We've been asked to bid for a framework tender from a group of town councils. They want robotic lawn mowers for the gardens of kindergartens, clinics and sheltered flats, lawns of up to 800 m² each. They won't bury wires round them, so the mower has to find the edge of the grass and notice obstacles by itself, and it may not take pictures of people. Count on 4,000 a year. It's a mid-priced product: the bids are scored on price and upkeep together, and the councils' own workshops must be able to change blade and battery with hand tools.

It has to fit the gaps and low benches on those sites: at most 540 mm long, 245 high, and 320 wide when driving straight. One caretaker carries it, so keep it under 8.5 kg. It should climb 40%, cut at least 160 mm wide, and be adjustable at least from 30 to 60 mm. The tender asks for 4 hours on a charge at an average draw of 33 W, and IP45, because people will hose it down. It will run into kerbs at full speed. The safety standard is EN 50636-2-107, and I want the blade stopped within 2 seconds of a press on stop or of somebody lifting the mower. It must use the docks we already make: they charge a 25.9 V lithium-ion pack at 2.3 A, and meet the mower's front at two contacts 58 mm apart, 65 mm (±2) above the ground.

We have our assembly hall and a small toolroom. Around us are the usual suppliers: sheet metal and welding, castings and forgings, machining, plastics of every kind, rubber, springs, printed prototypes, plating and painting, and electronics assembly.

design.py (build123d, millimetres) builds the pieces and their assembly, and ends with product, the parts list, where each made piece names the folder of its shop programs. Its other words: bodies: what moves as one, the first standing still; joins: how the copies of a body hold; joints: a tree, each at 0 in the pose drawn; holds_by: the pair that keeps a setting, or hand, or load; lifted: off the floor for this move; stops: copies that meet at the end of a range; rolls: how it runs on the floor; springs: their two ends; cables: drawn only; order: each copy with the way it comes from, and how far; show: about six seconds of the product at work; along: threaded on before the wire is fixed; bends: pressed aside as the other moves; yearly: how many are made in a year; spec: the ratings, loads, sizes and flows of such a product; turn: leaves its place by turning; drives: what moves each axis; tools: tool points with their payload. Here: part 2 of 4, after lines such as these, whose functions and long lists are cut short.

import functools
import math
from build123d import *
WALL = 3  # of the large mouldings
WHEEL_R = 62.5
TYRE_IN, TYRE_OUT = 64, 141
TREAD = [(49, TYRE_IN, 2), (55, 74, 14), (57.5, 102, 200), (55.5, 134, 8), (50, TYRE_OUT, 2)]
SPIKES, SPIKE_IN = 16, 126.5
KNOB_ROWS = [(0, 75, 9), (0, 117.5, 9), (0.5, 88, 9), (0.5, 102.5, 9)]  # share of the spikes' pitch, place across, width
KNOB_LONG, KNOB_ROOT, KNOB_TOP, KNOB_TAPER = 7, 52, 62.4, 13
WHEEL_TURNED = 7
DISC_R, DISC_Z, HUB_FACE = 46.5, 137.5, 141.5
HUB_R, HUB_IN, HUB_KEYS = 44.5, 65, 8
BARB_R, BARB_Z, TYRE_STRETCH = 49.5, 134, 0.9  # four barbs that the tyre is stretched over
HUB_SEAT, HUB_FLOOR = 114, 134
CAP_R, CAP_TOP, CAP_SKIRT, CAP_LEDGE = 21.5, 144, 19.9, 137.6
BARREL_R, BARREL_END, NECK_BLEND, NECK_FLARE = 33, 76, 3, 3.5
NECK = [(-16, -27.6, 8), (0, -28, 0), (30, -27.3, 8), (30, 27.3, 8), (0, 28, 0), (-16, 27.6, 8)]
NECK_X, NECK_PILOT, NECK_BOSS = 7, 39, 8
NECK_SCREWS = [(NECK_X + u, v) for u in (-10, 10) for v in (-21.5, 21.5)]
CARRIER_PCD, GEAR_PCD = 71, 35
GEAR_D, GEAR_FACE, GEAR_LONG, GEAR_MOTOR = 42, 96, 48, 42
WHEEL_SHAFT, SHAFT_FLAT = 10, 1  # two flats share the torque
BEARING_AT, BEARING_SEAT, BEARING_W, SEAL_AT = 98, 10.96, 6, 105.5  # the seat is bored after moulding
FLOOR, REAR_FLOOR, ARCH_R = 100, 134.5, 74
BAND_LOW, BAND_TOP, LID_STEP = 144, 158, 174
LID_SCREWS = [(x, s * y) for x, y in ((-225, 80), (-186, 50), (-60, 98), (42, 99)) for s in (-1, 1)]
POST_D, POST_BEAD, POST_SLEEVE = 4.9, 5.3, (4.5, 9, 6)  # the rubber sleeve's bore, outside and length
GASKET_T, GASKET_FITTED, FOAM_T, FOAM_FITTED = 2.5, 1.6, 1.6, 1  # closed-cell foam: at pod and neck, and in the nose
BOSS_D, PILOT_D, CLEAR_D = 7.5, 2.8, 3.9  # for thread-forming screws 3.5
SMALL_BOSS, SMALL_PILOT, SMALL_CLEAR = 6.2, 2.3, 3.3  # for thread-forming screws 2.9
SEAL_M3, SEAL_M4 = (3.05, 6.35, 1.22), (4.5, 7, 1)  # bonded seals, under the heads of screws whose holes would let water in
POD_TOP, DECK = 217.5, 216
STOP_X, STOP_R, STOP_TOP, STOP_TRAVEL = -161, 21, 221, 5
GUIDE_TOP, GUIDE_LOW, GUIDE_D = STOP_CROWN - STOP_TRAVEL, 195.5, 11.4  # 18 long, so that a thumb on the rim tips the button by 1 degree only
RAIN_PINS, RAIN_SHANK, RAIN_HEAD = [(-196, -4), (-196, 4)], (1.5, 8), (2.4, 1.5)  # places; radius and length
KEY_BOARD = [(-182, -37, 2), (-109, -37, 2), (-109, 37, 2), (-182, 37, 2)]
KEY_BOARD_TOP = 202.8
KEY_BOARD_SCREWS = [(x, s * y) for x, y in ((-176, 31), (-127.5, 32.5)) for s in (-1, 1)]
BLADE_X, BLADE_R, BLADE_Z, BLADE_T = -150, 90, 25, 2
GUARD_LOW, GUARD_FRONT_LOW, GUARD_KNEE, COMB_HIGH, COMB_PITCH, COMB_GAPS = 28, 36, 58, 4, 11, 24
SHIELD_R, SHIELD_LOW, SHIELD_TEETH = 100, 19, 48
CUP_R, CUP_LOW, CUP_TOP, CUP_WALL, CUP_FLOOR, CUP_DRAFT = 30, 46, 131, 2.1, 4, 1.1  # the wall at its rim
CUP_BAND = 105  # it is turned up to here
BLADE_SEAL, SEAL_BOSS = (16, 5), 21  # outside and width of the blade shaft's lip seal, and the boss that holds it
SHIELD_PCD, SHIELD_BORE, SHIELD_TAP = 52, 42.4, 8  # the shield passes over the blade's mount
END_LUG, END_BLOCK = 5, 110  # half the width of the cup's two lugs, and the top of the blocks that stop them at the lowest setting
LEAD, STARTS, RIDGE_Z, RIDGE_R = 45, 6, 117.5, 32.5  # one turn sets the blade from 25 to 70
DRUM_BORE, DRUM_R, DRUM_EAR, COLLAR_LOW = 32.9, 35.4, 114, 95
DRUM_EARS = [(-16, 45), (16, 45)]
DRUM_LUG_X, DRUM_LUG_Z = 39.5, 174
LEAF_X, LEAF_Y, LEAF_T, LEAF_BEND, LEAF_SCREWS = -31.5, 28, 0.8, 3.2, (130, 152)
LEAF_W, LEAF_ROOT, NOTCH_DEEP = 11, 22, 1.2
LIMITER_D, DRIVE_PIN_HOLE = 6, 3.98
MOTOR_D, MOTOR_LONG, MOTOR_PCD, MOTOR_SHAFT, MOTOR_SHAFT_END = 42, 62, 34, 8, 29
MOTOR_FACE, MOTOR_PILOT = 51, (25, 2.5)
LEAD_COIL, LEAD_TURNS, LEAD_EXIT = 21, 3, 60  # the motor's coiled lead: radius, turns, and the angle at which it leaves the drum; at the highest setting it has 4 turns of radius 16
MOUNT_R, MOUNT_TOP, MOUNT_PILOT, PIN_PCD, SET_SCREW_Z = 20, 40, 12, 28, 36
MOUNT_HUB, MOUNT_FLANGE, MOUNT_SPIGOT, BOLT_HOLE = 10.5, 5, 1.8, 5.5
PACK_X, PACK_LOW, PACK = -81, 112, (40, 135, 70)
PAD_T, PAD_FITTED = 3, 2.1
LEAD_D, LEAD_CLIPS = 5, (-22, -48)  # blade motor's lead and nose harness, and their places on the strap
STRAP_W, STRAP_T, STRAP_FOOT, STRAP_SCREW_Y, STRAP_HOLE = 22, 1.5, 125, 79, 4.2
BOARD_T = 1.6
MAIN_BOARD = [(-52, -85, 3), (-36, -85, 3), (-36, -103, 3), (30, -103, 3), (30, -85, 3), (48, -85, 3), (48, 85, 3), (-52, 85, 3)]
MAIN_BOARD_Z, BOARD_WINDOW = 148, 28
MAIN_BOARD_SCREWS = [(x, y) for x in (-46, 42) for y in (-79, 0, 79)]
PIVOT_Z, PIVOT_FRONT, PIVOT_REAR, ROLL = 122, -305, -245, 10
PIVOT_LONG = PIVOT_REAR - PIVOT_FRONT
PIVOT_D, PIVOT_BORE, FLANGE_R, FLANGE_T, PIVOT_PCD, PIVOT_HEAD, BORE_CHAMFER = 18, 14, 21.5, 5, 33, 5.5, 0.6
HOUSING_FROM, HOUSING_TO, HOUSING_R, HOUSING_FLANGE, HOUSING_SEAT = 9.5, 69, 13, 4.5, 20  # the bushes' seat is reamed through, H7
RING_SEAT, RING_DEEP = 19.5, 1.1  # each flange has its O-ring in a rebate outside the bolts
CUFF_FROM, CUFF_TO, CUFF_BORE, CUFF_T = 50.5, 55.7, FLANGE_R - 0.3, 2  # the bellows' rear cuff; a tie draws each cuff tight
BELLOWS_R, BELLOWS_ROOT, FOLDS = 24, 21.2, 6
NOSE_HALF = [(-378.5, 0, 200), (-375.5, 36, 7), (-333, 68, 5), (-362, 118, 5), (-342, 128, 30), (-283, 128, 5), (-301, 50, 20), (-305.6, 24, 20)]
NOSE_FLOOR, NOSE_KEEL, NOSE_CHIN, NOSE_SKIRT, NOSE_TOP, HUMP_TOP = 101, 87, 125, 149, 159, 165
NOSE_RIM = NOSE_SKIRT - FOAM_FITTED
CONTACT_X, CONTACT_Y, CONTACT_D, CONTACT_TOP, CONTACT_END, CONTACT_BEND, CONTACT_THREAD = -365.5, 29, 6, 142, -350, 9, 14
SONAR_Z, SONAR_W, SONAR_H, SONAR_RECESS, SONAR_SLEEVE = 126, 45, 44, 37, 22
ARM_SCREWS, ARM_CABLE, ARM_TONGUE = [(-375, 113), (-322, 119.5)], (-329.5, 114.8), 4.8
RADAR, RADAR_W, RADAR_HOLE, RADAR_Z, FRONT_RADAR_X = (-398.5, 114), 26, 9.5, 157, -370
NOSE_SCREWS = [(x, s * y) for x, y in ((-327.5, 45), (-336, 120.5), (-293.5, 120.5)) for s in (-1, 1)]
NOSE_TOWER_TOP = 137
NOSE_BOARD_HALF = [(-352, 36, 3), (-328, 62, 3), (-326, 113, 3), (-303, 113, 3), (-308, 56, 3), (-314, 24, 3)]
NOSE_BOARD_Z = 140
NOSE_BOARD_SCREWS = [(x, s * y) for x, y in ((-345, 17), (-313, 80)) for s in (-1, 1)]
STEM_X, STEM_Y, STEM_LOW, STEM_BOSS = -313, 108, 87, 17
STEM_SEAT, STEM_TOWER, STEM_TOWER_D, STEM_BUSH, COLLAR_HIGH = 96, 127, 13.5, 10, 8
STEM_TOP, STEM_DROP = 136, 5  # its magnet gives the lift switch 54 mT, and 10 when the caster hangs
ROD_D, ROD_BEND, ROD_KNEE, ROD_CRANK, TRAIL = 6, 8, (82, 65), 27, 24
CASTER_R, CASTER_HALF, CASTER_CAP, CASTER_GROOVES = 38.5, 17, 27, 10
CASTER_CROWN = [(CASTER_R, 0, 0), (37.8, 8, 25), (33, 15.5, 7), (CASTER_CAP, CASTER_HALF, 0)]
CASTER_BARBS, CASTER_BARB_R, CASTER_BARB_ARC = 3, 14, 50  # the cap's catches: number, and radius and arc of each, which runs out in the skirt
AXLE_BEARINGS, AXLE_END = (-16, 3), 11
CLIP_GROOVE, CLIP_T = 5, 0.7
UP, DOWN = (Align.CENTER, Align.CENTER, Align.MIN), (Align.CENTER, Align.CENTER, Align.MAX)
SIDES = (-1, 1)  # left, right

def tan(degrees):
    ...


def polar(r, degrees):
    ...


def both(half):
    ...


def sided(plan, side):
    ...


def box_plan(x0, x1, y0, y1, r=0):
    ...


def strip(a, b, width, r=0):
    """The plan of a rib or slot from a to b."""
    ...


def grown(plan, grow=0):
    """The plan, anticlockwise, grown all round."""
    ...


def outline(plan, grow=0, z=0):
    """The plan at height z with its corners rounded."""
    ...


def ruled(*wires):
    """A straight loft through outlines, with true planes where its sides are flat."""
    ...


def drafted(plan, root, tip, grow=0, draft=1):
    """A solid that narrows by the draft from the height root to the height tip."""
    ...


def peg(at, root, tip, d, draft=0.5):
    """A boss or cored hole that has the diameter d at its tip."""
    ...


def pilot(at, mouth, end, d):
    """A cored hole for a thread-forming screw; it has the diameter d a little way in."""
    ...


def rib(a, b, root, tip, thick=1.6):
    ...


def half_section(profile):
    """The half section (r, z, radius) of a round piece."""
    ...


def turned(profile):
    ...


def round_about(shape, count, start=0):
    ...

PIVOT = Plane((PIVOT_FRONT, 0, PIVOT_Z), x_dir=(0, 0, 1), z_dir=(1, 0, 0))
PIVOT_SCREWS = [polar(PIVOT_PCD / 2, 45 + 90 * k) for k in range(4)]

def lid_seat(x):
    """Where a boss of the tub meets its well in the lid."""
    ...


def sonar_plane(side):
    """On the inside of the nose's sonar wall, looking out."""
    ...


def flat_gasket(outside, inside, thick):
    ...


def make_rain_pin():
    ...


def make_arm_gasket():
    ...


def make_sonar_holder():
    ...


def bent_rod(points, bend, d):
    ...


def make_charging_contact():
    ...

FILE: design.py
def make_pivot_housing():
    seat, flange, rebate = HOUSING_SEAT / 2, PIVOT_LONG - HOUSING_FLANGE, PIVOT_LONG - RING_DEEP
    with BuildPart() as housing:
        revolve(half_section([(seat + 0.4, HOUSING_FROM), (HOUSING_R - 0.4, HOUSING_FROM), (HOUSING_R + 0.05, flange), (FLANGE_R - 2.1, flange), (FLANGE_R - 2, CUFF_FROM), (FLANGE_R - 0.5, CUFF_FROM),
                         (FLANGE_R - 0.1, CUFF_FROM + 0.6), (FLANGE_R, rebate), (RING_SEAT, rebate), (RING_SEAT, PIVOT_LONG), (HOUSING_R, PIVOT_LONG), (HOUSING_R - 0.1, HOUSING_TO - 0.5),
                         (HOUSING_R - 0.5, HOUSING_TO), (seat + 0.4, HOUSING_TO), (seat, HOUSING_TO - 0.5), (seat, HOUSING_FROM + 0.5)]), Axis.Z)
        add([peg(at, flange, PIVOT_LONG, SMALL_CLEAR, 0) for at in PIVOT_SCREWS], mode=Mode.SUBTRACT)
        room = peg((0, 0), PIVOT_LONG, FLANGE_T, 2 * FLANGE_R - 4.6) - peg((0, 0), 0, HOUSING_FROM, 2 * HOUSING_R + 0.7)
        for s in SIDES:  # four pairs of ribs; the head of a flange bolt swings between each, and a driver reaches the housing's own bolt there
            stop = drafted(sided(box_plan(HOUSING_R - 2.5, FLANGE_R, PIVOT_HEAD / 2 + 0.02, PIVOT_HEAD / 2 + WALL), s), FLANGE_T + 0.6, PIVOT_LONG - 2, draft=-0.5)
            add(round_about(stop & room, 4, 45 + s * ROLL))
    return housing.part


FOLDS_FROM, FOLDS_TO = FLANGE_T + 3, CUFF_FROM - 3
FOLD_LINE = [(BELLOWS_R + 0.5 if k % 2 else BELLOWS_ROOT, FOLDS_FROM + k * (FOLDS_TO - FOLDS_FROM) / FOLDS / 2, 1.3) for k in range(2 * FOLDS + 1)]


def make_bellows():
    bore, cuff = CUFF_BORE, CUFF_BORE + CUFF_T
    with BuildPart() as bellows:
        revolve(half_section([(bore, RING_DEEP + 0.1), (cuff, RING_DEEP + 0.1), (cuff, FLANGE_T + 1), *FOLD_LINE, (cuff, CUFF_FROM - 1), (cuff, CUFF_TO), (bore, CUFF_TO),
                         (bore, CUFF_FROM - 0.2), *[(r - 1.6, z, 0.8) for r, z, _ in reversed(FOLD_LINE)], (bore, FLANGE_T + 0.2)]), Axis.Z)
    return bellows.part


# ---------------------------------------------------------------- casters
def rod_path(side):
    """Stem, crank and axle; the crank lies inboard."""
    crank = -side * ROD_CRANK
    return [(0, 0, STEM_TOP), (0, 0, ROD_KNEE[0]), (0, crank, ROD_KNEE[1]), (TRAIL, crank, CASTER_R), (TRAIL, side * AXLE_END, CASTER_R)]


STEM_CLIP = STEM_TOWER + 1 + STEM_DROP
COLLAR_Z = STEM_SEAT - 1 - COLLAR_HIGH / 2  # a collar takes the load, so the stem has no groove where it bends most
AXLE_CLIPS = (AXLE_BEARINGS[0] - CLIP_T, AXLE_BEARINGS[1] + 5)


def axle_plane(side):
    return Plane((TRAIL, 0, CASTER_R), x_dir=(1, 0, 0), z_dir=(0, side, 0))


def caster_rod(side):
    blank = bent_rod(rod_path(side), ROD_BEND, ROD_D)
    groove = turned(box_plan(CLIP_GROOVE / 2, ROD_D / 2 + 0.5, -0.05, CLIP_T + 0.05))
    with BuildPart() as rod:
        add(blank)
        add([Pos(0, 0, STEM_CLIP) * groove] + [axle_plane(side) * (Pos(0, 0, z) * groove) for z in AXLE_CLIPS], mode=Mode.SUBTRACT)  # for the E-clips
    return rod.part


def make_left_caster_rod():
    return caster_rod(-1)


def make_right_caster_rod():
    return caster_rod(1)


def caster_grooves(start):
    return round_about(ruled(*[outline(box_plan(CASTER_R - 1.1 - 0.09 * z, CASTER_R + 1, -0.7 - 0.02 * z, 0.7 + 0.02 * z), z=z) for z in (1.5, CASTER_HALF)]), CASTER_GROOVES, start)


CASTER_LINING = [(CASTER_CAP - 0.3, CASTER_HALF - 2.8), (31.5, 13, 4.5), (35, 7.4, 22), (CASTER_R - 2.8, 0)]


def make_caster_inner_half():
    """Its Z runs inboard; the hub reaches into the outer half."""
    near, far, seat = -AXLE_BEARINGS[0], -AXLE_BEARINGS[1] - 5, 6.46
    with BuildPart() as half:
        revolve(half_section([*CASTER_CROWN, (9.5, CASTER_HALF), (9, near), (seat + 0.3, near), (seat, near - 0.3), (seat, near - 5), (5.6, near - 5), (5.45, far + 5), (seat, far + 5), (seat, far + 0.3), (seat + 0.3, far), (8.6, far), (9, CASTER_HALF - 2.8),
                         *CASTER_LINING[:-1], (CASTER_R - 2.8, 0), (CASTER_R - 2.8, -1.5), (CASTER_R - 1.6, -1.5), (CASTER_R - 1.55, 0)]), Axis.Z)
        add(round_about(rib((8.5, 0), (CASTER_R - 3.6, 0), CASTER_HALF - 1.5, 1) & turned([(0, 0), (37, 0), (36.5, 8), (32, 14.5), (0, CASTER_HALF - 1)]), 5))
        add(caster_grooves(0), mode=Mode.SUBTRACT)
    return half.part


def make_caster_outer_half():
    with BuildPart() as half:
        revolve(half_section([*CASTER_CROWN, (CASTER_CAP - 0.05, CASTER_HALF - 1.4), (CASTER_CAP - 2.5, CASTER_HALF - 1.4), (CASTER_CAP - 2.5, CASTER_HALF - 3.4), (CASTER_CAP + 1.5, CASTER_HALF - 3.4),
                         (31.5, 12.8, 4), (35, 7.4, 22), (CASTER_R - 2.9, 1.6), (CASTER_R - 1.55, 1.6), (CASTER_R - 1.5, 0)]), Axis.Z)
        add(caster_grooves(180 / CASTER_GROOVES), mode=Mode.SUBTRACT)
    return half.part


def snap_skirt(r, root, ledge):
    """The section of a cap's skirt, from outside to inside, with a bead that catches under the ledge."""
    return [(r, root), (r, ledge - 0.05), (r + 0.45, ledge - 0.05), (r + 0.45, ledge - 0.5), (r - 0.1, ledge - 2), (r - 1.1, ledge - 2)]


def make_caster_cap():
    seat, r = CASTER_HALF - 1.4, CASTER_CAP - 2.55
    ledge = seat - 2
    bead = snap_skirt(CASTER_BARB_R, seat, ledge)[2:5]
    section = half_section([*bead, (CASTER_BARB_R - 0.5, bead[-1][1]), (CASTER_BARB_R - 0.5, bead[0][1])])
    barb = Pos(r - CASTER_BARB_R, 0) * Solid.revolve(section, CASTER_BARB_ARC, Axis.Z).rotate(Axis.Z, -CASTER_BARB_ARC / 2)
    with BuildPart() as cap:
        revolve(half_section([(0, CASTER_HALF + 1.2), (14, CASTER_HALF + 1.1, 100), (CASTER_CAP - 0.7, CASTER_HALF, 0.6), (CASTER_CAP - 0.65, seat), (r, seat), (r, ledge - 1), (r - 0.3, ledge - 2), (r - 1.1, ledge - 2),
                         (CASTER_CAP - 3.8, seat - 0.2), (14, CASTER_HALF - 0.8, 100), (0, CASTER_HALF - 0.7)]), Axis.Z)
        add(round_about(barb, CASTER_BARBS, 90))
    return cap.part


# ---------------------------------------------------------------- rear axle
def wheel_plane(side):
    return Plane((0, 0, WHEEL_R), x_dir=(1, 0, 0), z_dir=(0, side, 0))


CARRIER_SCREWS = [polar(CARRIER_PCD / 2, 90 * k) for k in range(4)]
GEAR_SCREWS = [polar(GEAR_PCD / 2, 45 + 90 * k) for k in range(4)]
NECK_TOP = REAR_FLOOR - GASKET_FITTED
NECK_ROOM = box_plan(-13, 27, -24.6, 24.6, 5)


def barrel_bore(side):
    r = BARREL_R - WALL
    return wheel_plane(side) * turned([(0, 0), (r - 0.65, 0), (r, BARREL_END - 2.6), (r + 1.45, BARREL_END - 2.6), (r + 1.45, BARREL_END + 1), (0, BARREL_END + 1)])


def neck_window():
    return drafted(box_plan(-9, 13, -13, 13, 4), NECK_TOP, WHEEL_R + 20, draft=0.5)


def make_axle_housing():
    barrel = wheel_plane(1) * peg((0, 0), -BARREL_END, BARREL_END, 2 * BARREL_R, 0)
    with BuildPart() as housing:
        add([drafted(NECK, WHEEL_R, NECK_TOP, draft=0), barrel])
        fillet([e for e in housing.edges() if all(WHEEL_R < p.Z < NECK_TOP - 1 and abs(p.Y) < BARREL_END - 1 for p in (e @ 0, e @ 1))], NECK_BLEND)
        add(drafted(NECK, NECK_TOP - 1.5, NECK_TOP, NECK_FLARE + 0.2, 0))  # the neck flares out under the tub
        fillet([e for e in housing.edges().filter_by_position(Axis.Z, NECK_TOP - 1.6, NECK_TOP - 1.4) if e.distance_to(outline(NECK, z=NECK_TOP - 1.5)) < 0.1], NECK_FLARE)
        add(drafted(NECK_ROOM, NECK_TOP, WHEEL_R - 1, draft=0.5) - barrel, mode=Mode.SUBTRACT)
        add([peg(at, WHEEL_R + 10, REAR_FLOOR, NECK_BOSS) for at in NECK_SCREWS])  # bosses whose whole ends bear on the tub's floor
        add(drafted(NECK, NECK_TOP, REAR_FLOOR, draft=0) - drafted(NECK_ROOM, NECK_TOP, REAR_FLOOR, -0.2, 0.5), mode=Mode.SUBTRACT)  # the gasket's seat
        add([drafted(box_plan(x - 3.6, x + 3.6, y, 1.2 * y), WHEEL_R + 10, NECK_TOP, 0.55, 0.5) for x, y in NECK_SCREWS])
        for s in SIDES:  # rim and lugs for the motor carrier
            add(wheel_plane(s) * peg((0, 0), BARREL_END - 4, BARREL_END, 2 * BARREL_R + 3, 0))
            lug = drafted(box_plan(BARREL_R - 6, CARRIER_PCD / 2 + 3.7, -3.8, 3.8, 3.6), BARREL_END - 12, BARREL_END, draft=0)
            add([wheel_plane(s) * lug.rotate(Axis.Z, a) for a in (0, 180)] + [wheel_plane(s) * peg(at, BARREL_END - 12, BARREL_END, 7.4, 0) for at in CARRIER_SCREWS[1::2]])
            add(barrel_bore(s), mode=Mode.SUBTRACT)
            add([wheel_plane(s) * pilot(at, BARREL_END, BARREL_END - 10.8, PILOT_D) for at in CARRIER_SCREWS], mode=Mode.SUBTRACT)
        add(neck_window(), mode=Mode.SUBTRACT)
        add([hole for at in NECK_SCREWS for hole in (peg(at, REAR_FLOOR, REAR_FLOOR - 18, 3.7), pilot(at, REAR_FLOOR - 18, REAR_FLOOR - 44 + 5 * (at[0] < NECK_X), PILOT_D))], mode=Mode.SUBTRACT)
    return housing.part


NECK_GASKET = [grown(NECK_ROOM, grow) for grow in (3.1, 0)]


def make_neck_gasket():
    return flat_gasket(*NECK_GASKET, GASKET_T)


def make_motor_carrier():
    spigot, rim, r = BARREL_R - WALL - 0.15, CARRIER_PCD / 2 + 4, GEAR_D / 2
    with BuildPart() as carrier:
        revolve(half_section([(spigot - 2.3, BARREL_END - 6), (spigot - 0.5, BARREL_END - 6), (spigot, BARREL_END - 5.3), (spigot, BARREL_END), (rim, BARREL_END), (rim, BARREL_END + WALL),
                         (r + 3.9, BARREL_END + WALL, 1), (r + 3.5, GEAR_FACE + WALL, 2), (14, GEAR_FACE + WALL), (13.75, SEAL_AT + 7.3), (11.3, SEAL_AT + 7.3), (10.88, SEAL_AT + 6.9), (10.88, SEAL_AT),
                         (9.6, SEAL_AT), (9.6, BEARING_AT + BEARING_W), (BEARING_SEAT, BEARING_AT + BEARING_W), (BEARING_SEAT, BEARING_AT + 0.3), (11.12, BEARING_AT), (11.12, GEAR_FACE + 0.4), (11.5, GEAR_FACE), (r + 0.5, GEAR_FACE), (r + 0.9, BARREL_END), (spigot - 2.5, BARREL_END)]), Axis.Z)
        add([peg(at, BARREL_END - 1, BARREL_END + 4, CLEAR_D, 0) for at in CARRIER_SCREWS] + [peg(at, GEAR_FACE - 1, GEAR_FACE + 4, 3.4, 0) for at in GEAR_SCREWS], mode=Mode.SUBTRACT)
    return carrier.part


def hub_drum(z):
    return HUB_R - (DISC_Z - z) * tan(0.5)


def hub_keys():
    """Ribs on the drum that drive the tyre, and the barbs that keep it on."""
    key = ruled(*[outline(box_plan(HUB_R - 2, hub_drum(z) + 1.6, -w, w), z=z) for z, w in ((HUB_IN + 6, 1), (DISC_Z, 1.6))])
    barb = ruled(outline(box_plan(HUB_R - 2, DISC_R, -4, 4), z=BARB_Z), outline(box_plan(HUB_R - 2, BARB_R, -4.1, 4.1), z=DISC_Z - 1), outline(box_plan(HUB_R - 2, BARB_R, -4.1, 4.1), z=DISC_Z))
    return round_about(key, HUB_KEYS, 180 / HUB_KEYS) + round_about(barb, 4)


def cap_catches(z0, z1, inner):
    return round_about(Solid.revolve(half_section(box_plan(inner, CAP_SKIRT + 0.7, z0, z1)), 36, Axis.Z), 3, 12)


def make_wheel_hub():
    r, well, inner = WHEEL_SHAFT / 2, CAP_SKIRT + 0.7, HUB_R - 3.3
    with BuildPart() as hub:
        revolve(half_section([(DISC_R, DISC_Z), (DISC_R, HUB_FACE - 1.3, 0.8), (well + 3, HUB_FACE), (well, HUB_FACE), (well, HUB_FLOOR), (0, HUB_FLOOR), (0, HUB_SEAT), (r + 3.9, HUB_SEAT),
                         (r + 4.1, HUB_FLOOR - WALL), (well + 2.5, HUB_FLOOR - WALL), (well + 2.7, HUB_FACE - 3.2), (inner, DISC_Z - 0.2), (inner + 0.65, HUB_IN), (hub_drum(HUB_IN) - 0.5, HUB_IN),
                         (hub_drum(HUB_IN + 1.5), HUB_IN + 1.5), (HUB_R, DISC_Z)]), Axis.Z)
        add(hub_keys())
        spoke = rib((r + 3, 0), (inner + 0.5, 0), DISC_Z + 1.5, HUB_SEAT + 2, 1.8) - peg((0, 0), HUB_FLOOR - 1, HUB_FACE, 2 * well + 2, 0)
        add(round_about(spoke, 6))
        add(cap_catches(HUB_FLOOR - WALL - 1, HUB_FLOOR + 1, CAP_SKIRT - 2), mode=Mode.SUBTRACT)  # ledges for the cap, each over a window
        add(cap_catches(CAP_LEDGE, HUB_FACE - 1, CAP_SKIRT + 0.05))
        with BuildSketch(Plane.XY.offset(HUB_SEAT)):  # for the shaft and its flats
            Circle(r + 0.06)
            Rectangle(2 * (r - SHAFT_FLAT + 0.06), 4 * r, mode=Mode.INTERSECT)
        extrude(amount=HUB_FLOOR - HUB_SEAT, mode=Mode.SUBTRACT)
    return hub.part


def make_hub_cap():
    with BuildPart() as cap:
        revolve(half_section([(0, CAP_TOP), (CAP_R - 0.05, CAP_TOP - 0.4, 1.2), (CAP_R, HUB_FACE), *snap_skirt(CAP_SKIRT, HUB_FACE, CAP_LEDGE), (CAP_SKIRT - 1.25, CAP_TOP - 2.3), (0, CAP_TOP - 2)]), Axis.Z)
    return cap.part


def knob(z, wide, long, root=KNOB_ROOT):
    """A block of the tread, standing on the X axis, with a dimple in its top."""
    top, plan = Plane((0, 0, z), x_dir=(0, 1, 0), z_dir=(1, 0, 0)), box_plan(-long / 2, long / 2, -wide / 2, wide / 2)
    return top * (drafted(plan, KNOB_TOP, root, draft=-KNOB_TAPER) - drafted(plan, WHEEL_R + 0.1, WHEEL_R - 0.9, -0.7, 40))


def make_tyre():
    bore = [(DISC_R + 0.1, TYRE_OUT), (DISC_R + 0.1, DISC_Z), (HUB_R - TYRE_STRETCH, DISC_Z), (hub_drum(TYRE_IN) - TYRE_STRETCH, TYRE_IN)]
    rows = [(DISC_R + 1.5, 8, TYRE_OUT - 0.2), (55, 4.3, TYRE_OUT - 0.9), (KNOB_TOP, 2.6, TYRE_OUT - 2)]  # a spike: radius, half its length, outer side
    spike = ruled(*[Plane.YZ * outline(box_plan(-w, w, SPIKE_IN - 0.1 * (WHEEL_R - r), z), z=r) for r, w, z in rows])
    blocks = [spike - Plane.YZ * drafted(box_plan(-1.8, 1.8, 128, 135), WHEEL_R + 0.1, WHEEL_R - 0.9, draft=40)]
    blocks += [knob(z, wide, KNOB_LONG - 1.5 * (z > 110), KNOB_ROOT - 1.5 * (z < 80)).rotate(Axis.Z, share * 360 / SPIKES) for share, z, wide in KNOB_ROWS]
    with BuildPart() as tyre:
        revolve(half_section(TREAD + bore), Axis.Z)
        add(hub_keys(), mode=Mode.SUBTRACT)
        add([copy for block in blocks for copy in round_about(block, SPIKES)])
    return tyre.part


# ---------------------------------------------------------------- cutting unit, about the blade's axis
MOTOR_SCREWS = [polar(MOTOR_PCD / 2, 45 + 90 * k) for k in range(4)]
SHIELD_SCREWS = [polar(SHIELD_PCD / 2, 90 * k) for k in range(4)]
PINS = [polar(PIN_PCD / 2, a) for a in (90, 270)]
DRUM_LOW, DRUM_TOP = FLOOR + WALL, CUP_TOP + LEAD + WALL
SHIELD_T = 3


def thread_ridge(z, start, end, root, crest):
    """One ridge of the height thread between two angles; at the angle 0 its middle is at z. Flanks of 35 degrees, 0.3 of play."""
    def half(r):
        return LEAD / STARTS / 4 - 0.15 + math.copysign(tan(35), crest - root) * ((RIDGE_R + CUP_R + 0.4) / 2 - r)

    rib_section = Plane.XZ * outline([(root, -half(root)), (crest, -half(crest)), (crest, half(crest)), (root, half(root))])
    count = math.ceil((end - start) / 40)
    angles = [start + (end - start) * k / (4 * count) for k in range(4 * count + 1)]
    sections = [Pos(0, 0, z + LEAD * a / 360) * rib_section.rotate(Axis.Z, a) for a in angles]
    flanks = [face for k in range(count) for face in Solid.make_loft(sections[4 * k:4 * k + 5]).faces() if face.geom_type != GeomType.PLANE]
    return Solid(Shell([Face(sections[0]), *flanks, Face(sections[-1])]))

def cup_casting(stock=0):
    """The motor cup without its drilled holes; its die opens along X. With stock: as cast, before it is turned."""
    rim, floor = CUP_R - CUP_WALL, CUP_LOW + CUP_FLOOR
    seat, boss, end, pad = BLADE_SEAL[0] / 2 - stock, SEAL_BOSS / 2 + stock, CUP_LOW - BLADE_SEAL[1] - stock, MOTOR_D / 2 + 0.1
    pilot_r, pilot_low, face, low, draft = MOTOR_PILOT[0] / 2 - stock, MOTOR_FACE - MOTOR_PILOT[1] - 0.2 + stock, MOTOR_FACE + stock, CUP_LOW - stock, 0.6 * stock
    with BuildPart() as cup:
        revolve(half_section([(seat + 0.4, end), (boss, end), (boss + draft, low), (CUP_R + stock - 1, low), (CUP_R + stock, low + 1.7), *[(CUP_R + stock, CUP_BAND), (CUP_R, CUP_BAND + stock)] * bool(stock),
                              (CUP_R, CUP_TOP - 1.2), (CUP_R - 0.7, CUP_TOP), (rim, CUP_TOP), (rim - (CUP_TOP - floor) * tan(CUP_DRAFT), floor, 1.5), (pad + 0.5, floor), (pad, face),
                              (pilot_r + 0.3, face), (pilot_r, face - 0.3), (pilot_r - draft, pilot_low), (MOTOR_SHAFT / 2 + 1.5, pilot_low), (MOTOR_SHAFT / 2 + 1.5, low), (seat - draft, low), (seat, end + 0.6)]), Axis.Z)
        add([peg(at, floor - 1, CUP_LOW + SHIELD_TAP + 5, 6.6, 3) for at in SHIELD_SCREWS])
        ridge = thread_ridge(RIDGE_Z, -80, 80, CUP_R - 0.5, RIDGE_R) & drafted([(0, -29.2), (35, -28), (35, 28), (0, 29.2)], DRUM_LOW + WALL + 0.3, CUP_TOP - 1.5, draft=0)  # runs out in flats at the parting
        notch = LEAF_BEND + LEAF_T + 0.2
        ridge -= [peg(polar(RIDGE_R - NOTCH_DEEP + notch, a), DRUM_LOW, CUP_TOP, 2 * notch, 0) for a in (-45, 0, 45)]  # detents at 25, 31, 42, 48, 53, 64 and 70
        lug = thread_ridge(RIDGE_Z - LEAD / STARTS, -15, 15, CUP_R - 0.5, RIDGE_R) & drafted([(28, -END_LUG), (34, 0.2 - END_LUG), (34, END_LUG - 0.2), (28, END_LUG)], DRUM_LOW, CUP_TOP, draft=0)  # runs in the next groove
        add(round_about(ridge, 2) + round_about(lug, 2))
    return cup.part


def make_motor_cup():
    """It carries the motor's heat out to the blade's air; the O-ring runs on its turned band."""
    casting = cup_casting()
    with BuildPart() as cup:
        add(casting)
        add([peg(at, CUP_LOW, MOTOR_FACE, 4.3, 0) for at in MOTOR_SCREWS], mode=Mode.SUBTRACT)
        add([hole for at in SHIELD_SCREWS for hole in (peg(at, CUP_LOW, CUP_LOW + SHIELD_TAP, 4, 0), peg(at, CUP_LOW, CUP_LOW + SHIELD_TAP + 1.5, 3.3, 0))], mode=Mode.SUBTRACT)  # M4, blind
    return cup.part


def drum_windows():
    """The detent springs reach through them."""
    return drafted(box_plan(-50, 50, -1, 7), DRUM_LOW + 7, DRUM_TOP - 9, draft=0)


def make_drum_half():
    """The half on +Y; two of them close round the cup."""
    low, top, pitch = DRUM_LOW, DRUM_TOP, LEAD / STARTS
    out = Plane(origin=(0, 0, 0), x_dir=(1, 0, 0), z_dir=(0, 1, 0))  # all that stands along Y has draft

    def slab(x0, x1, z0, z1, true_at):
        return out * drafted(box_plan(x0, x1, -z1, -z0), 0, 50, true_at * tan(0.5), 0.5)

    with BuildPart() as half:
        add(peg((0, 0), low, top, 2 * DRUM_R, 0) & slab(-40, 40, low, top, 0))
        for x, y in DRUM_EARS:  # slotted ears
            add(slab(x - 6, x + 6, DRUM_EAR, DRUM_EAR + WALL, y) - drafted([(x - 1.95, y - 2, 1.9), (x + 1.95, y - 2, 1.9), (x + 2.15, y + 9, 0), (x - 2.15, y + 9, 0)], low, top, draft=0))
        add([out * shape for z in LEAF_SCREWS for shape in (peg((LEAF_X, -z), 6, LEAF_Y, SMALL_BOSS), rib((LEAF_X, -z), (-19, -z), 10, LEAF_Y, 2.2))])  # bosses for a spring, ribbed to the wall
        add(peg((0, 0), low, top, 2 * DRUM_BORE, 0) & slab(-40, 40, low + WALL, top - WALL, CUP_R), mode=Mode.SUBTRACT)
        add([peg((0, 0), low, low + 5, 2 * CUP_R + 0.8, 0), peg((0, 0), top - 5, top, 2 * CUP_R - 6, 0)], mode=Mode.SUBTRACT)
        for k in range(-1, 7):
            z = RIDGE_Z + pitch * (k + 1)  # at 90 degrees, between the cup's ridges
            start, end = max(-58, (low + 7.5 - z) * 360 / LEAD), min(58, (top - 7.5 - z) * 360 / LEAD)
            add(thread_ridge(z + (LEAD / 4 + pitch / 2) % pitch, start, end, DRUM_BORE + 0.5, CUP_R + 0.4).rotate(Axis.Z, 90))
        add(drum_windows(), mode=Mode.SUBTRACT)
        block = out * drafted(box_plan(-DRUM_R, 2 - CUP_R, 0.1 - END_BLOCK, -low - 1), END_LUG - 0.08, 22, draft=-0.5)  # end stop
        add(block & peg((0, 0), low, top, 2 * DRUM_R - 2, 0) - peg((0, 0), low, top, 2 * CUP_R + 1, 0))
        for x, long, d in ((DRUM_LUG_X, 7.5, SMALL_PILOT), (-DRUM_LUG_X, WALL, SMALL_CLEAR)):
            add(out * drafted(strip((x, -DRUM_LUG_Z), (math.copysign(DRUM_R + 1.5, x), -DRUM_LUG_Z), 6.4, 3), 0, long, draft=0.5))
            add(out * peg((x, -DRUM_LUG_Z), 0, long, d, 0), mode=Mode.SUBTRACT)
        add([out * pilot((LEAF_X, -z), LEAF_Y, LEAF_Y - 10, SMALL_PILOT) for z in LEAF_SCREWS], mode=Mode.SUBTRACT)
    return half.part


LEAF_ARM = LEAF_X - 6.8  # centre line of the spring's arms
LEAF_FINGERS = [RIDGE_Z + 1 + k * LEAD / 2 for k in range(3)]  # the cup's lugs pass between them
LEAF_TIP = -RIDGE_R + NOTCH_DEEP + (LEAF_BEND + LEAF_T) * (math.sqrt(2) - 1)  # where the flanks of its nose would meet
LEAF_PATH = [(LEAF_X + 4.5, LEAF_Y + LEAF_T / 2), (LEAF_ARM, LEAF_Y + LEAF_T / 2), (LEAF_ARM, LEAF_TIP - LEAF_T / math.sqrt(2) - LEAF_ARM), (LEAF_TIP - LEAF_T / math.sqrt(2), 0), (LEAF_TIP - LEAF_T / math.sqrt(2) - 4.2, -4.2)]


def make_detent_spring():
    low, top = LEAF_FINGERS[0] - LEAF_W / 2, LEAF_FINGERS[-1] + LEAF_W / 2
    with BuildPart() as spring:
        with BuildSketch(Plane.XY.offset(low)):
            with BuildLine():
                FilletPolyline(*LEAF_PATH, radius=LEAF_BEND + LEAF_T / 2)
            trace(line_width=LEAF_T)
        extrude(amount=top - low)
        add([drafted(box_plan(-50, -20, -10, LEAF_ROOT), a + LEAF_W / 2, b - LEAF_W / 2, draft=0) for a, b in zip(LEAF_FINGERS, LEAF_FINGERS[1:])], mode=Mode.SUBTRACT)
        with Locations(*[Plane((LEAF_X, LEAF_Y, z), z_dir=(0, 1, 0)) for z in LEAF_SCREWS]):
            Cylinder(SMALL_CLEAR / 2, 4, mode=Mode.SUBTRACT)
    return spring.part


def shield_comb():
    return round_about(drafted(box_plan(SHIELD_R - 5, SHIELD_R + 3, -3, 3), SHIELD_LOW + COMB_HIGH, SHIELD_LOW - 2, draft=-3), SHIELD_TEETH, 180 / SHIELD_TEETH)


def make_shield():
    r, top, t = SHIELD_R, CUP_LOW, SHIELD_T
    with BuildPart() as shield:
        revolve(half_section([(r + 0.3, SHIELD_LOW), (r + 0.05, 31, 6), (r - 9, 40, 12), (CUP_R + 10, top, 0), (CUP_R + 2.3, top), (CUP_R + 2.2, top + 3), (CUP_R + 0.5, top + 3), (CUP_R + 0.2, top),  # rim that centres it on the cup
                         (SHIELD_BORE / 2, top), (SHIELD_BORE / 2, top - t), (CUP_R + 10, top - t), (r - 10.2, 40 - t, 9.5), (r - 2.1, 30, 3.8), (r - 1.9, SHIELD_LOW)]), Axis.Z)
        add(shield_comb(), mode=Mode.SUBTRACT)
        add([peg(at, top - t - 0.1, top + 1, LIMITER_D + 0.2, 0) for at in SHIELD_SCREWS], mode=Mode.SUBTRACT)
    return shield.part


BLADE_PLAN = [(x * c - y * s, x * s + y * c, r) for c, s in ((1, 0), (0, 1), (-1, 0), (0, -1)) for x, y, r in ((BLADE_R - 0.7, -11, 0), (BLADE_R - 0.7, 11, 0), (17, 17, 22))]
BEVEL, BEVEL_FROM, BEVEL_LAND = 25, 48, 0.3


def blade_edges():
    """The eight cutting edges, each with the metal on its left; the blade runs both ways."""
    edges = []
    for k in range(4):
        root_before, lower, upper, root_after = (Vector(*BLADE_PLAN[(3 * k + i) % 12][:2]) for i in (-1, 0, 1, 2))
        inner, outer = (BEVEL_FROM - 17) / (BLADE_R - 17), 1.03
        edges += [(root_before + (lower - root_before) * inner, root_before + (lower - root_before) * outer), (root_after + (upper - root_after) * outer, root_after + (upper - root_after) * inner)]
    return edges


def make_blade():
    with BuildPart() as blade:
        add(drafted(BLADE_PLAN, BLADE_Z, BLADE_Z + BLADE_T, draft=0))
        add([peg(at, BLADE_Z, BLADE_Z + BLADE_T, d, 0) for at, d in [((0, 0), MOUNT_PILOT + 0.3), *((at, 4.4) for at in PINS)]], mode=Mode.SUBTRACT)
        for a, b in blade_edges():
            with BuildSketch(Plane((a.X, a.Y, BLADE_Z + BEVEL_LAND), x_dir=Vector(0, 0, 1).cross(b - a), z_dir=b - a)):
                Polygon((-1, -tan(BEVEL)), (6, 6 * tan(BEVEL)), (-1, 6 * tan(BEVEL)), align=None)
            extrude(amount=(b - a).length, mode=Mode.SUBTRACT)
    return blade.part


def make_upper_mount():
    seat, r, bore = BLADE_Z + BLADE_T, MOUNT_PILOT / 2, MOTOR_SHAFT / 2
    low, shoulder = seat - MOUNT_SPIGOT, seat + MOUNT_FLANGE
    with BuildPart() as mount:
        revolve(half_section([(BOLT_HOLE / 2, low), (r - 0.4, low), (r, low + 0.4), (r, seat), (MOUNT_R - 0.4, seat), (MOUNT_R, seat + 0.4), (MOUNT_R, shoulder - 0.4), (MOUNT_R - 0.4, shoulder),
                         (MOUNT_HUB, shoulder), (MOUNT_HUB, MOUNT_TOP - 0.5), (MOUNT_HUB - 0.5, MOUNT_TOP), (bore + 0.4, MOUNT_TOP), (bore, MOUNT_TOP - 0.4), (bore, MOTOR_SHAFT_END),
                         (BOLT_HOLE / 2, MOTOR_SHAFT_END)]), Axis.Z)
        add([peg(at, seat, shoulder, DRIVE_PIN_HOLE, 0) for at in PINS], mode=Mode.SUBTRACT)
        add(Plane.YZ * peg((0, SET_SCREW_Z), 0, MOUNT_HUB + 1, 4, 0), mode=Mode.SUBTRACT)  # M4
    return mount.part


def make_lower_mount():
    with BuildPart() as mount:
        Cylinder(MOUNT_R, BLADE_T, align=DOWN)
        Cylinder(BOLT_HOLE / 2, BLADE_T, align=DOWN, mode=Mode.SUBTRACT)
    return mount.part


# ---------------------------------------------------------------- battery and boards
STRAP_TOP = PACK_LOW + PACK[2] + PAD_FITTED
STRAP_PATH = [(s * y, z + STRAP_T / 2) for s in SIDES for y, z in ((STRAP_SCREW_Y + 5.5, STRAP_FOOT), (PACK[1] / 2 + 1.5, STRAP_FOOT), (PACK[1] / 2 + 1.5, STRAP_TOP))[::-s]]


def make_battery_strap():
    with BuildPart() as strap:
        with BuildSketch(Plane.YZ):
            with BuildLine():
                FilletPolyline(*STRAP_PATH, radius=1.5 * STRAP_T)
            trace(line_width=STRAP_T)
        extrude(amount=STRAP_W / 2, both=True)
        add([peg((0, s * STRAP_SCREW_Y), STRAP_FOOT - 1, STRAP_FOOT + 3, STRAP_HOLE, 0) for s in SIDES], mode=Mode.SUBTRACT)
    return strap.part


PAD = box_plan(-14, 14, -60, 60, 3)


def make_battery_pad():
    with BuildPart() as pad:
        add(drafted(PAD, 0, PAD_T, draft=0))
    return pad.part


MAIN_BOARD_HOLES = [((NECK_X - 4, 0), BOARD_WINDOW), *((at, 3.2) for at in MAIN_BOARD_SCREWS)]
KEY_BOARD_HOLES = [((STOP_X, 0), GUIDE_D + 1.6), *((at, 3.2) for at in KEY_BOARD_SCREWS)]
NOSE_BOARD_HOLES = [*((at, 3.2) for at in NOSE_BOARD_SCREWS), *((at, BOSS_D + 1.5) for at in NOSE_SCREWS[:2])]


def bare_board(plan, holes):
    with BuildPart() as board:
        add(drafted(plan, 0, BOARD_T, draft=0))
        add([peg(at, 0, BOARD_T, d, 0) for at, d in holes], mode=Mode.SUBTRACT)
    return board.part


def make_main_board():
    return bare_board(MAIN_BOARD, MAIN_BOARD_HOLES)


def make_keypad_board():
    return bare_board(KEY_BOARD, KEY_BOARD_HOLES)


def make_nose_board():
    return bare_board(both(NOSE_BOARD_HALF), NOSE_BOARD_HOLES)


# ---------------------------------------------------------------- bought parts
def revolved(profile):
    with BuildPart() as part:
        revolve(half_section(profile), Axis.Z)
    return part.part


def ring(bore, outside, thick):
    return revolved(box_plan(bore / 2, outside / 2, 0, thick))


def tapping_screw(d, length):
    head, high = 0.945 * d, 0.83 * d
    with BuildPart() as screw:
        revolve(half_section([(0, -length), (0.1 * d, -length), (d / 2, 0.8 * d - length), (d / 2, 0), (head, 0), (head, 0.56 * high), (0.62 * d, high), (0, high)]), Axis.Z)
        with Locations((0, 0, high)):
            Box(d, 0.22 * d, 0.5 * high, align=DOWN, mode=Mode.SUBTRACT)
            Box(0.22 * d, d, 0.5 * high, align=DOWN, mode=Mode.SUBTRACT)
    return screw.part


def socket_screw(d, length, head, key):
    """head: its half section from the bearing face up; none for a set screw."""
    top = head[-1][1] if head else 0
    with BuildPart() as screw:
        revolve(half_section([(0, -length), (0.38 * d, -length), (d / 2, 0.12 * d - length), (d / 2, 0), *head, (0, top)]), Axis.Z)
        with BuildSketch(Plane.XY.offset(top)):
            RegularPolygon(key / 2, 6, major_radius=False)
        extrude(amount=-0.45 * d, mode=Mode.SUBTRACT)
    return screw.part


def cap_screw(d, length):
    r, key = {3: (2.75, 2.5), 4: (3.5, 3)}[d]
    return socket_screw(d, length, [(r, 0), (r, 0.9 * d), (0.9 * r, d)], key)


def hexagon(flats, high, bore=0, shank=None, collar=None):
    with BuildPart() as part:
        with BuildSketch():
            RegularPolygon(flats / 2, 6, major_radius=False, rotation=30)
        extrude(amount=high)
        if shank:
            Cylinder(shank[0] / 2, shank[1], align=DOWN)
        if collar:
            Cylinder(collar[0] / 2, collar[1], align=UP)
        if bore:
            Cylinder(bore / 2, 30, mode=Mode.SUBTRACT)
    return part.part


def dowel(d, length):
    return revolved([(0, 0), (0.4 * d, 0), (d / 2, 0.1 * d), (d / 2, length - 0.1 * d), (0.4 * d, length), (0, length)])


def o_ring(bore, cord):
    with BuildPart() as part:
        Torus((bore + cord) / 2, cord / 2)
    return part.part


def bearing_rings(bore, outside, wide, inner):
    """Inner ring, and outer ring with balls and shields."""
    r, shield = inner / 2 + 0.1, (3 * outside + bore) / 8 + 0.1
    return ring(bore, inner, wide), revolved([(r, 0.3), (shield, 0.3), (shield, 0), (outside / 2, 0, 0.3), (outside / 2, wide, 0.3), (shield, wide), (shield, wide - 0.3), (r, wide - 0.3)])


def flanged_bush(bore, outside, length, flange):
    return revolved([(bore / 2 + 0.02, 1 - length), (outside / 2 - 0.3, 1 - length), (outside / 2, 1.5 - length), (outside / 2, 0), (flange / 2, 0), (flange / 2, 1), (bore / 2 + 0.3, 1), (bore / 2 + 0.02, 0.7)])


def make_e_clip():
    with BuildPart() as clip:
        with BuildSketch():
            Circle(5.5)
            Circle(CLIP_GROOVE / 2, mode=Mode.SUBTRACT)
            Polygon((0, 2.05), (2, 2.05), (6, 3), (6, -3), (2, -2.05), (0, -2.05), align=None, mode=Mode.SUBTRACT)
        extrude(amount=CLIP_T)
    return clip.part


def make_shaft_collar():
    with BuildPart() as collar:
        Cylinder(ROD_D, COLLAR_HIGH)
        Cylinder(ROD_D / 2 + 0.02, COLLAR_HIGH, mode=Mode.SUBTRACT)
        add(Plane.YZ * peg((0, 0), 0, ROD_D + 1, 3, 0), mode=Mode.SUBTRACT)  # M3
    return collar.part


def make_cable_clip():
    r = LEAD_D / 2
    with BuildPart() as clip:
        with BuildSketch(Plane.YZ):
            Rectangle(13, 1.5, align=(Align.CENTER, Align.MIN))
            with Locations((0, r + 1.5)):
                Circle(r + 1.2)
                Circle(r, mode=Mode.SUBTRACT)
                Rectangle(0.7 * LEAD_D, LEAD_D, align=(Align.CENTER, Align.MIN), mode=Mode.SUBTRACT)
        extrude(amount=5, both=True)
    return clip.part


CABLE_TIE_BUNDLE = 2 * (CUFF_BORE + CUFF_T)  # diameter of the cuff that it is drawn round
CABLE_TIE_W = 2.5  # strap width
CABLE_TIE_T = 1  # strap thickness
CABLE_TIE_HEAD_L = 5  # head length, along the strap
CABLE_TIE_HEAD_W = 4.7  # width over all, across the head or its screw eye
CABLE_TIE_HEAD_H = 3.6  # head height, outward from the bundle
CABLE_TIE_HOLE = 0  # screw hole in the eye, 0 without one
CABLE_TIE_EYE_T = 0  # thickness of the eye, 0 without one


def make_cable_tie_tie():
    r = CABLE_TIE_BUNDLE / 2
    with BuildPart() as tie:
        with Locations((-r - CABLE_TIE_T / 2, 0, -r - CABLE_TIE_HEAD_H / 2)):
            Box(CABLE_TIE_HEAD_L, CABLE_TIE_HEAD_W, CABLE_TIE_HEAD_H)
            fillet(tie.edges().filter_by(Axis.Z), CABLE_TIE_HEAD_L / 5)
            fillet(tie.faces().sort_by(Axis.Z)[0].edges(), CABLE_TIE_T / 3)
            Box(CABLE_TIE_T * 2, CABLE_TIE_W + 0.6, CABLE_TIE_HEAD_H, mode=Mode.SUBTRACT)  # the slot for the tail
            Box(CABLE_TIE_T, CABLE_TIE_W, CABLE_TIE_HEAD_H)  # the tail, cut flush
        with BuildSketch(Plane.XZ):  # the strap leaves the head sideways and comes back down into it
            Circle(r + CABLE_TIE_T)
            with Locations((-(r + CABLE_TIE_T) / 2, -(r + CABLE_TIE_T) / 2)):
                Rectangle(r + CABLE_TIE_T, r + CABLE_TIE_T)
            Circle(r, mode=Mode.SUBTRACT)
            with Locations((-r / 2, -r / 2)):
                Rectangle(r, r, mode=Mode.SUBTRACT)
        extrude(amount=CABLE_TIE_W / 2, both=True)
        if CABLE_TIE_HOLE:  # the screw eye below the head, its back flush with the head's side, so that the tail runs along the wall
            with BuildSketch(Plane((-r - CABLE_TIE_T / 2 - CABLE_TIE_HEAD_L / 2, 0, -r - CABLE_TIE_HEAD_H - CABLE_TIE_HOLE), (0, 1, 0), (1, 0, 0))):
                Circle(CABLE_TIE_HOLE)
                with Locations((0, CABLE_TIE_HOLE / 2 + 0.5)):
                    Rectangle(1.4 * CABLE_TIE_HOLE, CABLE_TIE_HOLE + 1)
                Circle(CABLE_TIE_HOLE / 2, mode=Mode.SUBTRACT)
            extrude(amount=CABLE_TIE_EYE_T)
    return tie.part


def make_circlip():
    inner = PIVOT_D / 2 - 0.5
    with BuildPart() as clip:
        with BuildSketch():
            with Locations((0, 0.48)):
                Circle(inner + 1.92)
            with Locations((0, -0.6 * inner)):
                Rectangle(11.6, inner, align=(Align.CENTER, Align.MAX))
            Circle(inner + 3.9, mode=Mode.INTERSECT)
            Circle(inner, mode=Mode.SUBTRACT)
            Rectangle(3.6, 20, align=(Align.CENTER, Align.MAX), mode=Mode.SUBTRACT)
            with Locations((-3.8, -9.7), (3.8, -9.7)):
                Circle(1, mode=Mode.SUBTRACT)
        extrude(amount=1.2)
    return clip.part


def make_shaft_seal():
    r = WHEEL_SHAFT / 2
    return revolved([(r + 5.6, 0), (11, 0.7), (11, 6.3), (r + 5.6, 7), (r + 4.3, 7), (r + 4.3, 2), (r + 2.1, 2), (r + 2.1, 3.9), (r + 2.8, 4.6), (r + 2.1, 6.6), (r + 1.6, 6.6), (r, 5), (r + 1.4, 2), (r, 0.7), (r, 0.3), (r + 1.5, 0)])


def make_blade_seal():
    r, rim, wide = MOTOR_SHAFT / 2, BLADE_SEAL[0] / 2, BLADE_SEAL[1]
    return revolved([(rim - 0.3, 0), (rim, 0.5), (rim, wide - 0.5), (rim - 0.3, wide), (rim - 1.1, wide), (rim - 1.1, 1.4), (r + 1.6, 1.4), (r + 1.6, 2.7), (r + 2.1, 3.3), (r + 1.6, wide - 0.3), (r + 1.1, wide - 0.3),
                     (r, 3.6), (r + 1, 1.4), (r, 0.6), (r, 0.3), (r + 1.1, 0)])


def make_wheel_gearbox():
    with BuildPart() as gearbox:
        revolve(half_section([(0, GEAR_FACE - GEAR_LONG), (GEAR_D / 2, GEAR_FACE - GEAR_LONG), (GEAR_D / 2, GEAR_FACE, 0.8), (11, GEAR_FACE), (11, BEARING_AT), (9.6, BEARING_AT), (9.6, BEARING_AT - 1),
                         (WHEEL_SHAFT / 2 + 0.02, BEARING_AT - 1), (WHEEL_SHAFT / 2 + 0.02, GEAR_FACE - 16), (0, GEAR_FACE - 16)]), Axis.Z)
        add([peg(at, GEAR_FACE, GEAR_FACE - 7, 3, 0) for at in GEAR_SCREWS], mode=Mode.SUBTRACT)
    return gearbox.part


def make_wheel_motor():
    r, face = GEAR_D / 2, GEAR_FACE - GEAR_LONG
    rear = face - GEAR_MOTOR
    return revolved([(0, rear), (r, rear, 2), (r, rear + 10), (r - 0.6, rear + 10), (r - 0.6, face - 5), (r, face - 5), (r, face), (0, face)])


def motor_shaft(d, root, end, flat, flat_from, flats=1):
    """With one or two flats at its end, and an M5 hole in it."""
    way = math.copysign(1, end - root)
    with BuildPart() as shaft:
        revolve(half_section([(0, root), (d / 2, root), (d / 2, end - 0.5 * way), (d / 2 - 0.5, end), (2.5, end), (2.5, end - 13 * way), (0, end - 13 * way)]), Axis.Z)
        add(round_about(drafted(box_plan(d / 2 - flat, d, -d, d), flat_from, end + way, draft=0), flats), mode=Mode.SUBTRACT)
    return shaft.part


LEAD_START = LEAD_EXIT + 90


def make_blade_motor():
    r, face, bore, pilot_r = MOTOR_D / 2, MOTOR_FACE, MOTOR_SHAFT / 2 + 0.02, MOTOR_PILOT[0] / 2 - 0.03
    top = face + MOTOR_LONG
    with BuildPart() as motor:
        revolve(half_section([(bore, face - MOTOR_PILOT[1]), (pilot_r, face - MOTOR_PILOT[1]), (pilot_r, face), (r, face), (r, face + 10), (r - 0.6, face + 10), (r - 0.6, top - 14), (r, top - 14), (r, top, 2),
                         (0, top), (0, top - 8), (bore, top - 8)]), Axis.Z)
        add(drafted(box_plan(11, 18.5, 0, 7, 1), top, top + LEAD_D + 1, draft=0).rotate(Axis.Z, LEAD_START))  # elbow that grips the lead
        add([peg(at, face, face + 8, 4, 0) for at in MOTOR_SCREWS], mode=Mode.SUBTRACT)
    return motor.part


def make_battery_cells():
    deep, wide, high = PACK
    with BuildPart() as cells:
        with GridLocations(19, 19, 2, 7):
            Cylinder(9.7, high, align=UP)
        add([drafted(box_plan(-deep / 2, deep / 2, -wide / 2, wide / 2, 6), z, z + 10, draft=0) for z in (0, high - 10)] + [drafted(box_plan(-12, 12, -58, 58), 0, high, draft=0)])
    return cells.part


def make_battery_board():
    with BuildPart() as board:
        add(drafted(box_plan(PACK[0] / 2, PACK[0] / 2 + 4, -26, 26), 6, PACK[2] - 6, draft=0))
    return board.part


def make_radar_module():
    with BuildPart() as module:
        Box(RADAR_W, RADAR_W, BOARD_T, align=UP)
        Box(12, 12, BOARD_T + 2.5, align=UP)
        with Locations((-RADAR_HOLE, -RADAR_HOLE), (RADAR_HOLE, RADAR_HOLE)):
            Cylinder(1.6, 10, mode=Mode.SUBTRACT)
    return module.part


def make_ring_terminal():
    with BuildPart() as terminal:
        Cylinder(5.5, 0.8, align=UP)
        Box(12, 4, 0.8, align=(Align.MIN, Align.CENTER, Align.MIN))
        with Locations((12.5, 0, 2)):
            Cylinder(2, 8, rotation=(0, 90, 0))
        Cylinder(3.2, 5, mode=Mode.SUBTRACT)
    return terminal.part


MOTOR_PLUG, POWER_PLUG, SIGNAL_PLUG = (15.6, 7.4, 9.9, 17.6), (9.6, 9.6, 12.8, 19.6), (17.9, 4.8, 6, 8)  # the socket's length, width and height, and the height with its plug
SENSOR_PLUG, CHARGE_PLUG, RADAR_PLUG = (5.9, 4.5, 6, 8), (7.4, 5.8, 7, 9.8), (8.3, 4.3, 4.2, 7.3)


def socket(size):
    long, wide, high, _ = size
    with BuildPart() as part:
        Box(wide, long, high, align=UP)
        with Locations((0, 0, 2)):
            Box(wide - 1.6, long - 1.6, high, align=UP, mode=Mode.SUBTRACT)
        with Locations((wide / 2 - 0.8, long / 4, 2)):  # key
            Box(1, 1.2, high - 2, align=UP)
    return part.part


def plug(size):
    long, wide, high, mated = size
    with BuildPart() as part:
        with Locations((0, 0, 2)):
            Box(wide - 1.56, long - 1.6, high - 2, align=UP)
        with Locations((wide / 2 - 0.8, long / 4, 2)):
            Box(1.2, 1.4, high - 2, align=UP, mode=Mode.SUBTRACT)
        with Locations((0, 0, high + 0.1)):
            Box(wide - 0.4, long - 0.4, mated - high - 0.1, align=UP)
        with Locations((0, 0, high - 1)):
            Box(wide - 3, long - 3, 2, align=UP)
    return part.part


# Sockets
MAIN_TOP = MAIN_BOARD_Z + BOARD_T
MOTOR_SOCKETS = [(NECK_X - 4, -35), (NECK_X - 4, 35), (-42, -24)]  # left wheel, right wheel, blade
POWER_SOCKET, SIGNAL_SOCKETS = (-40, 18), [(-40, 52), (-38, -72)]  # battery; keypad, nose
KEY_SOCKET, NOSE_SOCKET = (-146, 0), (-349, 0)  # under their boards, facing the rear
CONTACT_WASHER = (6.4, 12, 1.6)
TERMINAL_RISE, TERMINAL_TURN = CONTACT_WASHER[2] + 3, 70  # a charging terminal lies between two nuts, so no plastic is in its clamp; it points inboard
RAIN_PADS = [(-179, y) for _, y in RAIN_PINS]
NOSE_BOARD_TOP = NOSE_BOARD_Z + BOARD_T
FRONT_RADAR_SOCKET, RADAR_SOCKET, SONAR_SOCKET, COIL_SOCKET, CHARGE_SOCKET = (-339, 0), (-321, 101), (-321, 89), (-316, 45), (-343, -29)  # all on top of the nose board


def at(places, z, down=False):
    """Screw places at the height z, which may depend on x; down: the head is below."""
    return [Pos(x, y, z(x) if callable(z) else z) * Rot(180 * down, 0, 0) for x, y in places]


def mirrored(places):
    return [(x, s * y) for s in SIDES for x, y in places]


if __name__ == "__main__":
    screw, small_screw, long_small_screw = tapping_screw(3.5, 13), tapping_screw(2.9, 9.5), tapping_screw(2.9, 13)
    seal_m3, seal_m4, contact_washer, lock_washer = ring(*SEAL_M3), ring(*SEAL_M4), ring(*CONTACT_WASHER), ring(5.1, 9.2, 1.2)
    on_m3, on_m4 = Pos(0, 0, SEAL_M3[2]), Pos(0, 0, SEAL_M4[2])
    neck_screw, squeeze = tapping_screw(3.5, 32), (GASKET_T - GASKET_FITTED) / 2
    flip, cutter, pivot = Rot(180, 0, 0), Pos(BLADE_X, 0), PIVOT.location
    axles = [wheel_plane(s).location for s in SIDES]
    wheels = [axle * Rot(0, 0, s * WHEEL_TURNED) for axle, s in zip(axles, SIDES)]
    stems = [Pos(STEM_X, s * STEM_Y) for s in SIDES]
    casters = [stem * axle_plane(s).location for stem, s in zip(stems, SIDES)]
    sonars = [sonar_plane(s).location for s in SIDES]
    drums = [cutter * Rot(0, 0, a) for a in (0, 180)]
    lid_places, nose_places, arm_places = at(LID_SCREWS, lambda x: lid_seat(x) + WALL), at(NOSE_SCREWS, NOSE_TOWER_TOP - WALL, True), at(mirrored(ARM_SCREWS), NOSE_TOP - WALL, True)
    gear_places = [axle * p for axle in axles for p in at(GEAR_SCREWS, GEAR_FACE + WALL)]
    housing_places = [Pos(PIVOT_REAR + WALL + 1.22 + (BAND_LOW - PIVOT_Z - u) * tan(1), v, PIVOT_Z + u) * Rot(0, 90, 30) for u, v in PIVOT_SCREWS]
    nut_places = [Pos(NOSE_HALF[-1][0] - WALL - 0.03 - (NOSE_RIM - PIVOT_Z - u) * tan(1), v, PIVOT_Z + u) * Rot(0, -90, 30) for u, v in PIVOT_SCREWS]
    contact_places = at(mirrored([(CONTACT_X, CONTACT_Y)]), NOSE_CHIN + WALL)
    motor_places, shield_places = [cutter * p for p in at(MOTOR_SCREWS, CUP_LOW, True)], [cutter * p for p in at(SHIELD_SCREWS, CUP_LOW - SHIELD_T, True)]
    sensor_places, radar_places = at(mirrored([SONAR_SOCKET, COIL_SOCKET]), NOSE_BOARD_TOP), at([*mirrored([RADAR_SOCKET]), FRONT_RADAR_SOCKET], NOSE_BOARD_TOP)
    signal_places = [*at(SIGNAL_SOCKETS, MAIN_TOP), *[Pos(*p, z - SIGNAL_PLUG[1] / 2) * Rot(0, 90, 0) for p, z in ((KEY_SOCKET, KEY_BOARD_TOP - BOARD_T), (NOSE_SOCKET, NOSE_BOARD_Z))]]
    carrier, gearbox, wheel_motor, hub, tyre, hub_cap = make_motor_carrier(), make_wheel_gearbox(), make_wheel_motor(), make_wheel_hub(), make_tyre(), make_hub_cap()
    wheel_shaft, shaft_seal = motor_shaft(WHEEL_SHAFT, GEAR_FACE - 15.9, HUB_FLOOR, SHAFT_FLAT, HUB_SEAT, 2), make_shaft_seal()
    wheel_inner, wheel_outer = bearing_rings(10, 22, BEARING_W, 13.8)
    caster_inner, caster_outer = bearing_rings(6, 13, 5, 8.2)
    inner_half, outer_half, caster_cap, e_clip = make_caster_inner_half(), make_caster_outer_half(), make_caster_cap(), make_e_clip()
    drum_half, pad, holder, contact, radar, terminal, rain_pin = make_drum_half(), make_battery_pad(), make_sonar_holder(), make_charging_contact(), make_radar_module(), make_ring_terminal(), make_rain_pin()
    gear_screw, motor_screw, shield_screw, pivot_bolt = cap_screw(3, 10), cap_screw(4, 12), cap_screw(4, 10), cap_screw(3, 16)
    detent_spring, cuff_tie, flange_ring, contact_ring = make_detent_spring(), make_cable_tie_tie(), o_ring(2 * RING_SEAT, 1.5), o_ring(CONTACT_D, 2)
    wheel_screw, wheel_washer = socket_screw(5, 12, [(4.75, 0), (4.75, 0.4), (4.3, 1.1), (1.9, 2.75)], 3), ring(5.3, 15, 1)
    pivot_nut, contact_nut, terminal_nut = hexagon(5.5, 2.4, 3, collar=(5.2, 4)), hexagon(10, 3, 6), hexagon(10, 5.2, 6, collar=(9.4, 7))
    collar, collar_screw, cable_clip, arm_gasket = make_shaft_collar(), socket_screw(3, 3, [], 1.5), make_cable_clip(), make_arm_gasket()
    post_sleeve, limiter, shield_lock_washer = ring(*POST_SLEEVE), ring(4.3, LIMITER_D, SHIELD_T), ring(4.1, 7.6, 0.9)
    stem_cap = revolved([(6.5, -19), (7.5, -19), (7.5, 0, 1.5), (0, 0), (0, -1), (6.5, -1, 0.5)])
    pivot_bush, stem_bush, carrier_ring, drive_pin = flanged_bush(18, 20, 9, 26), flanged_bush(6, 8, STEM_BUSH, 12), o_ring(60, 2), dowel(4, 6)
    magnet, stop_magnet = (revolved([(0, 0), (r - 0.15, 0), (r, 0.2), (r, 1.8), (r - 0.15, 2), (0, 2)]) for r in (3, 2))
    light_pipe = revolved([(0, KEY_BOARD_TOP + 2), (1.5, KEY_BOARD_TOP + 2), (1.5, DECK + 1, 0.5), (0, DECK + 1)])
    sleeve = revolved([(8, -9), (SONAR_SLEEVE / 2, -9), (SONAR_SLEEVE / 2, 1), (13, 1), (13, 3.2, 1.5), (8, 3.2)])
    transducer = revolved([(0, -9), (8, -9), (8, 2.6, 0.6), (6, 2.6), (6, 2.1), (3.5, 2.1), (3.5, 2.5), (0, 2.5)])
    coil = revolved([(0, 0), (4, 0), (4, 2), (3.5, 2), (3.5, 14), (4, 14), (4, 16), (0, 16)])
    motor_socket, motor_plug, signal_socket, signal_plug = socket(MOTOR_PLUG), plug(MOTOR_PLUG), socket(SIGNAL_PLUG), plug(SIGNAL_PLUG)
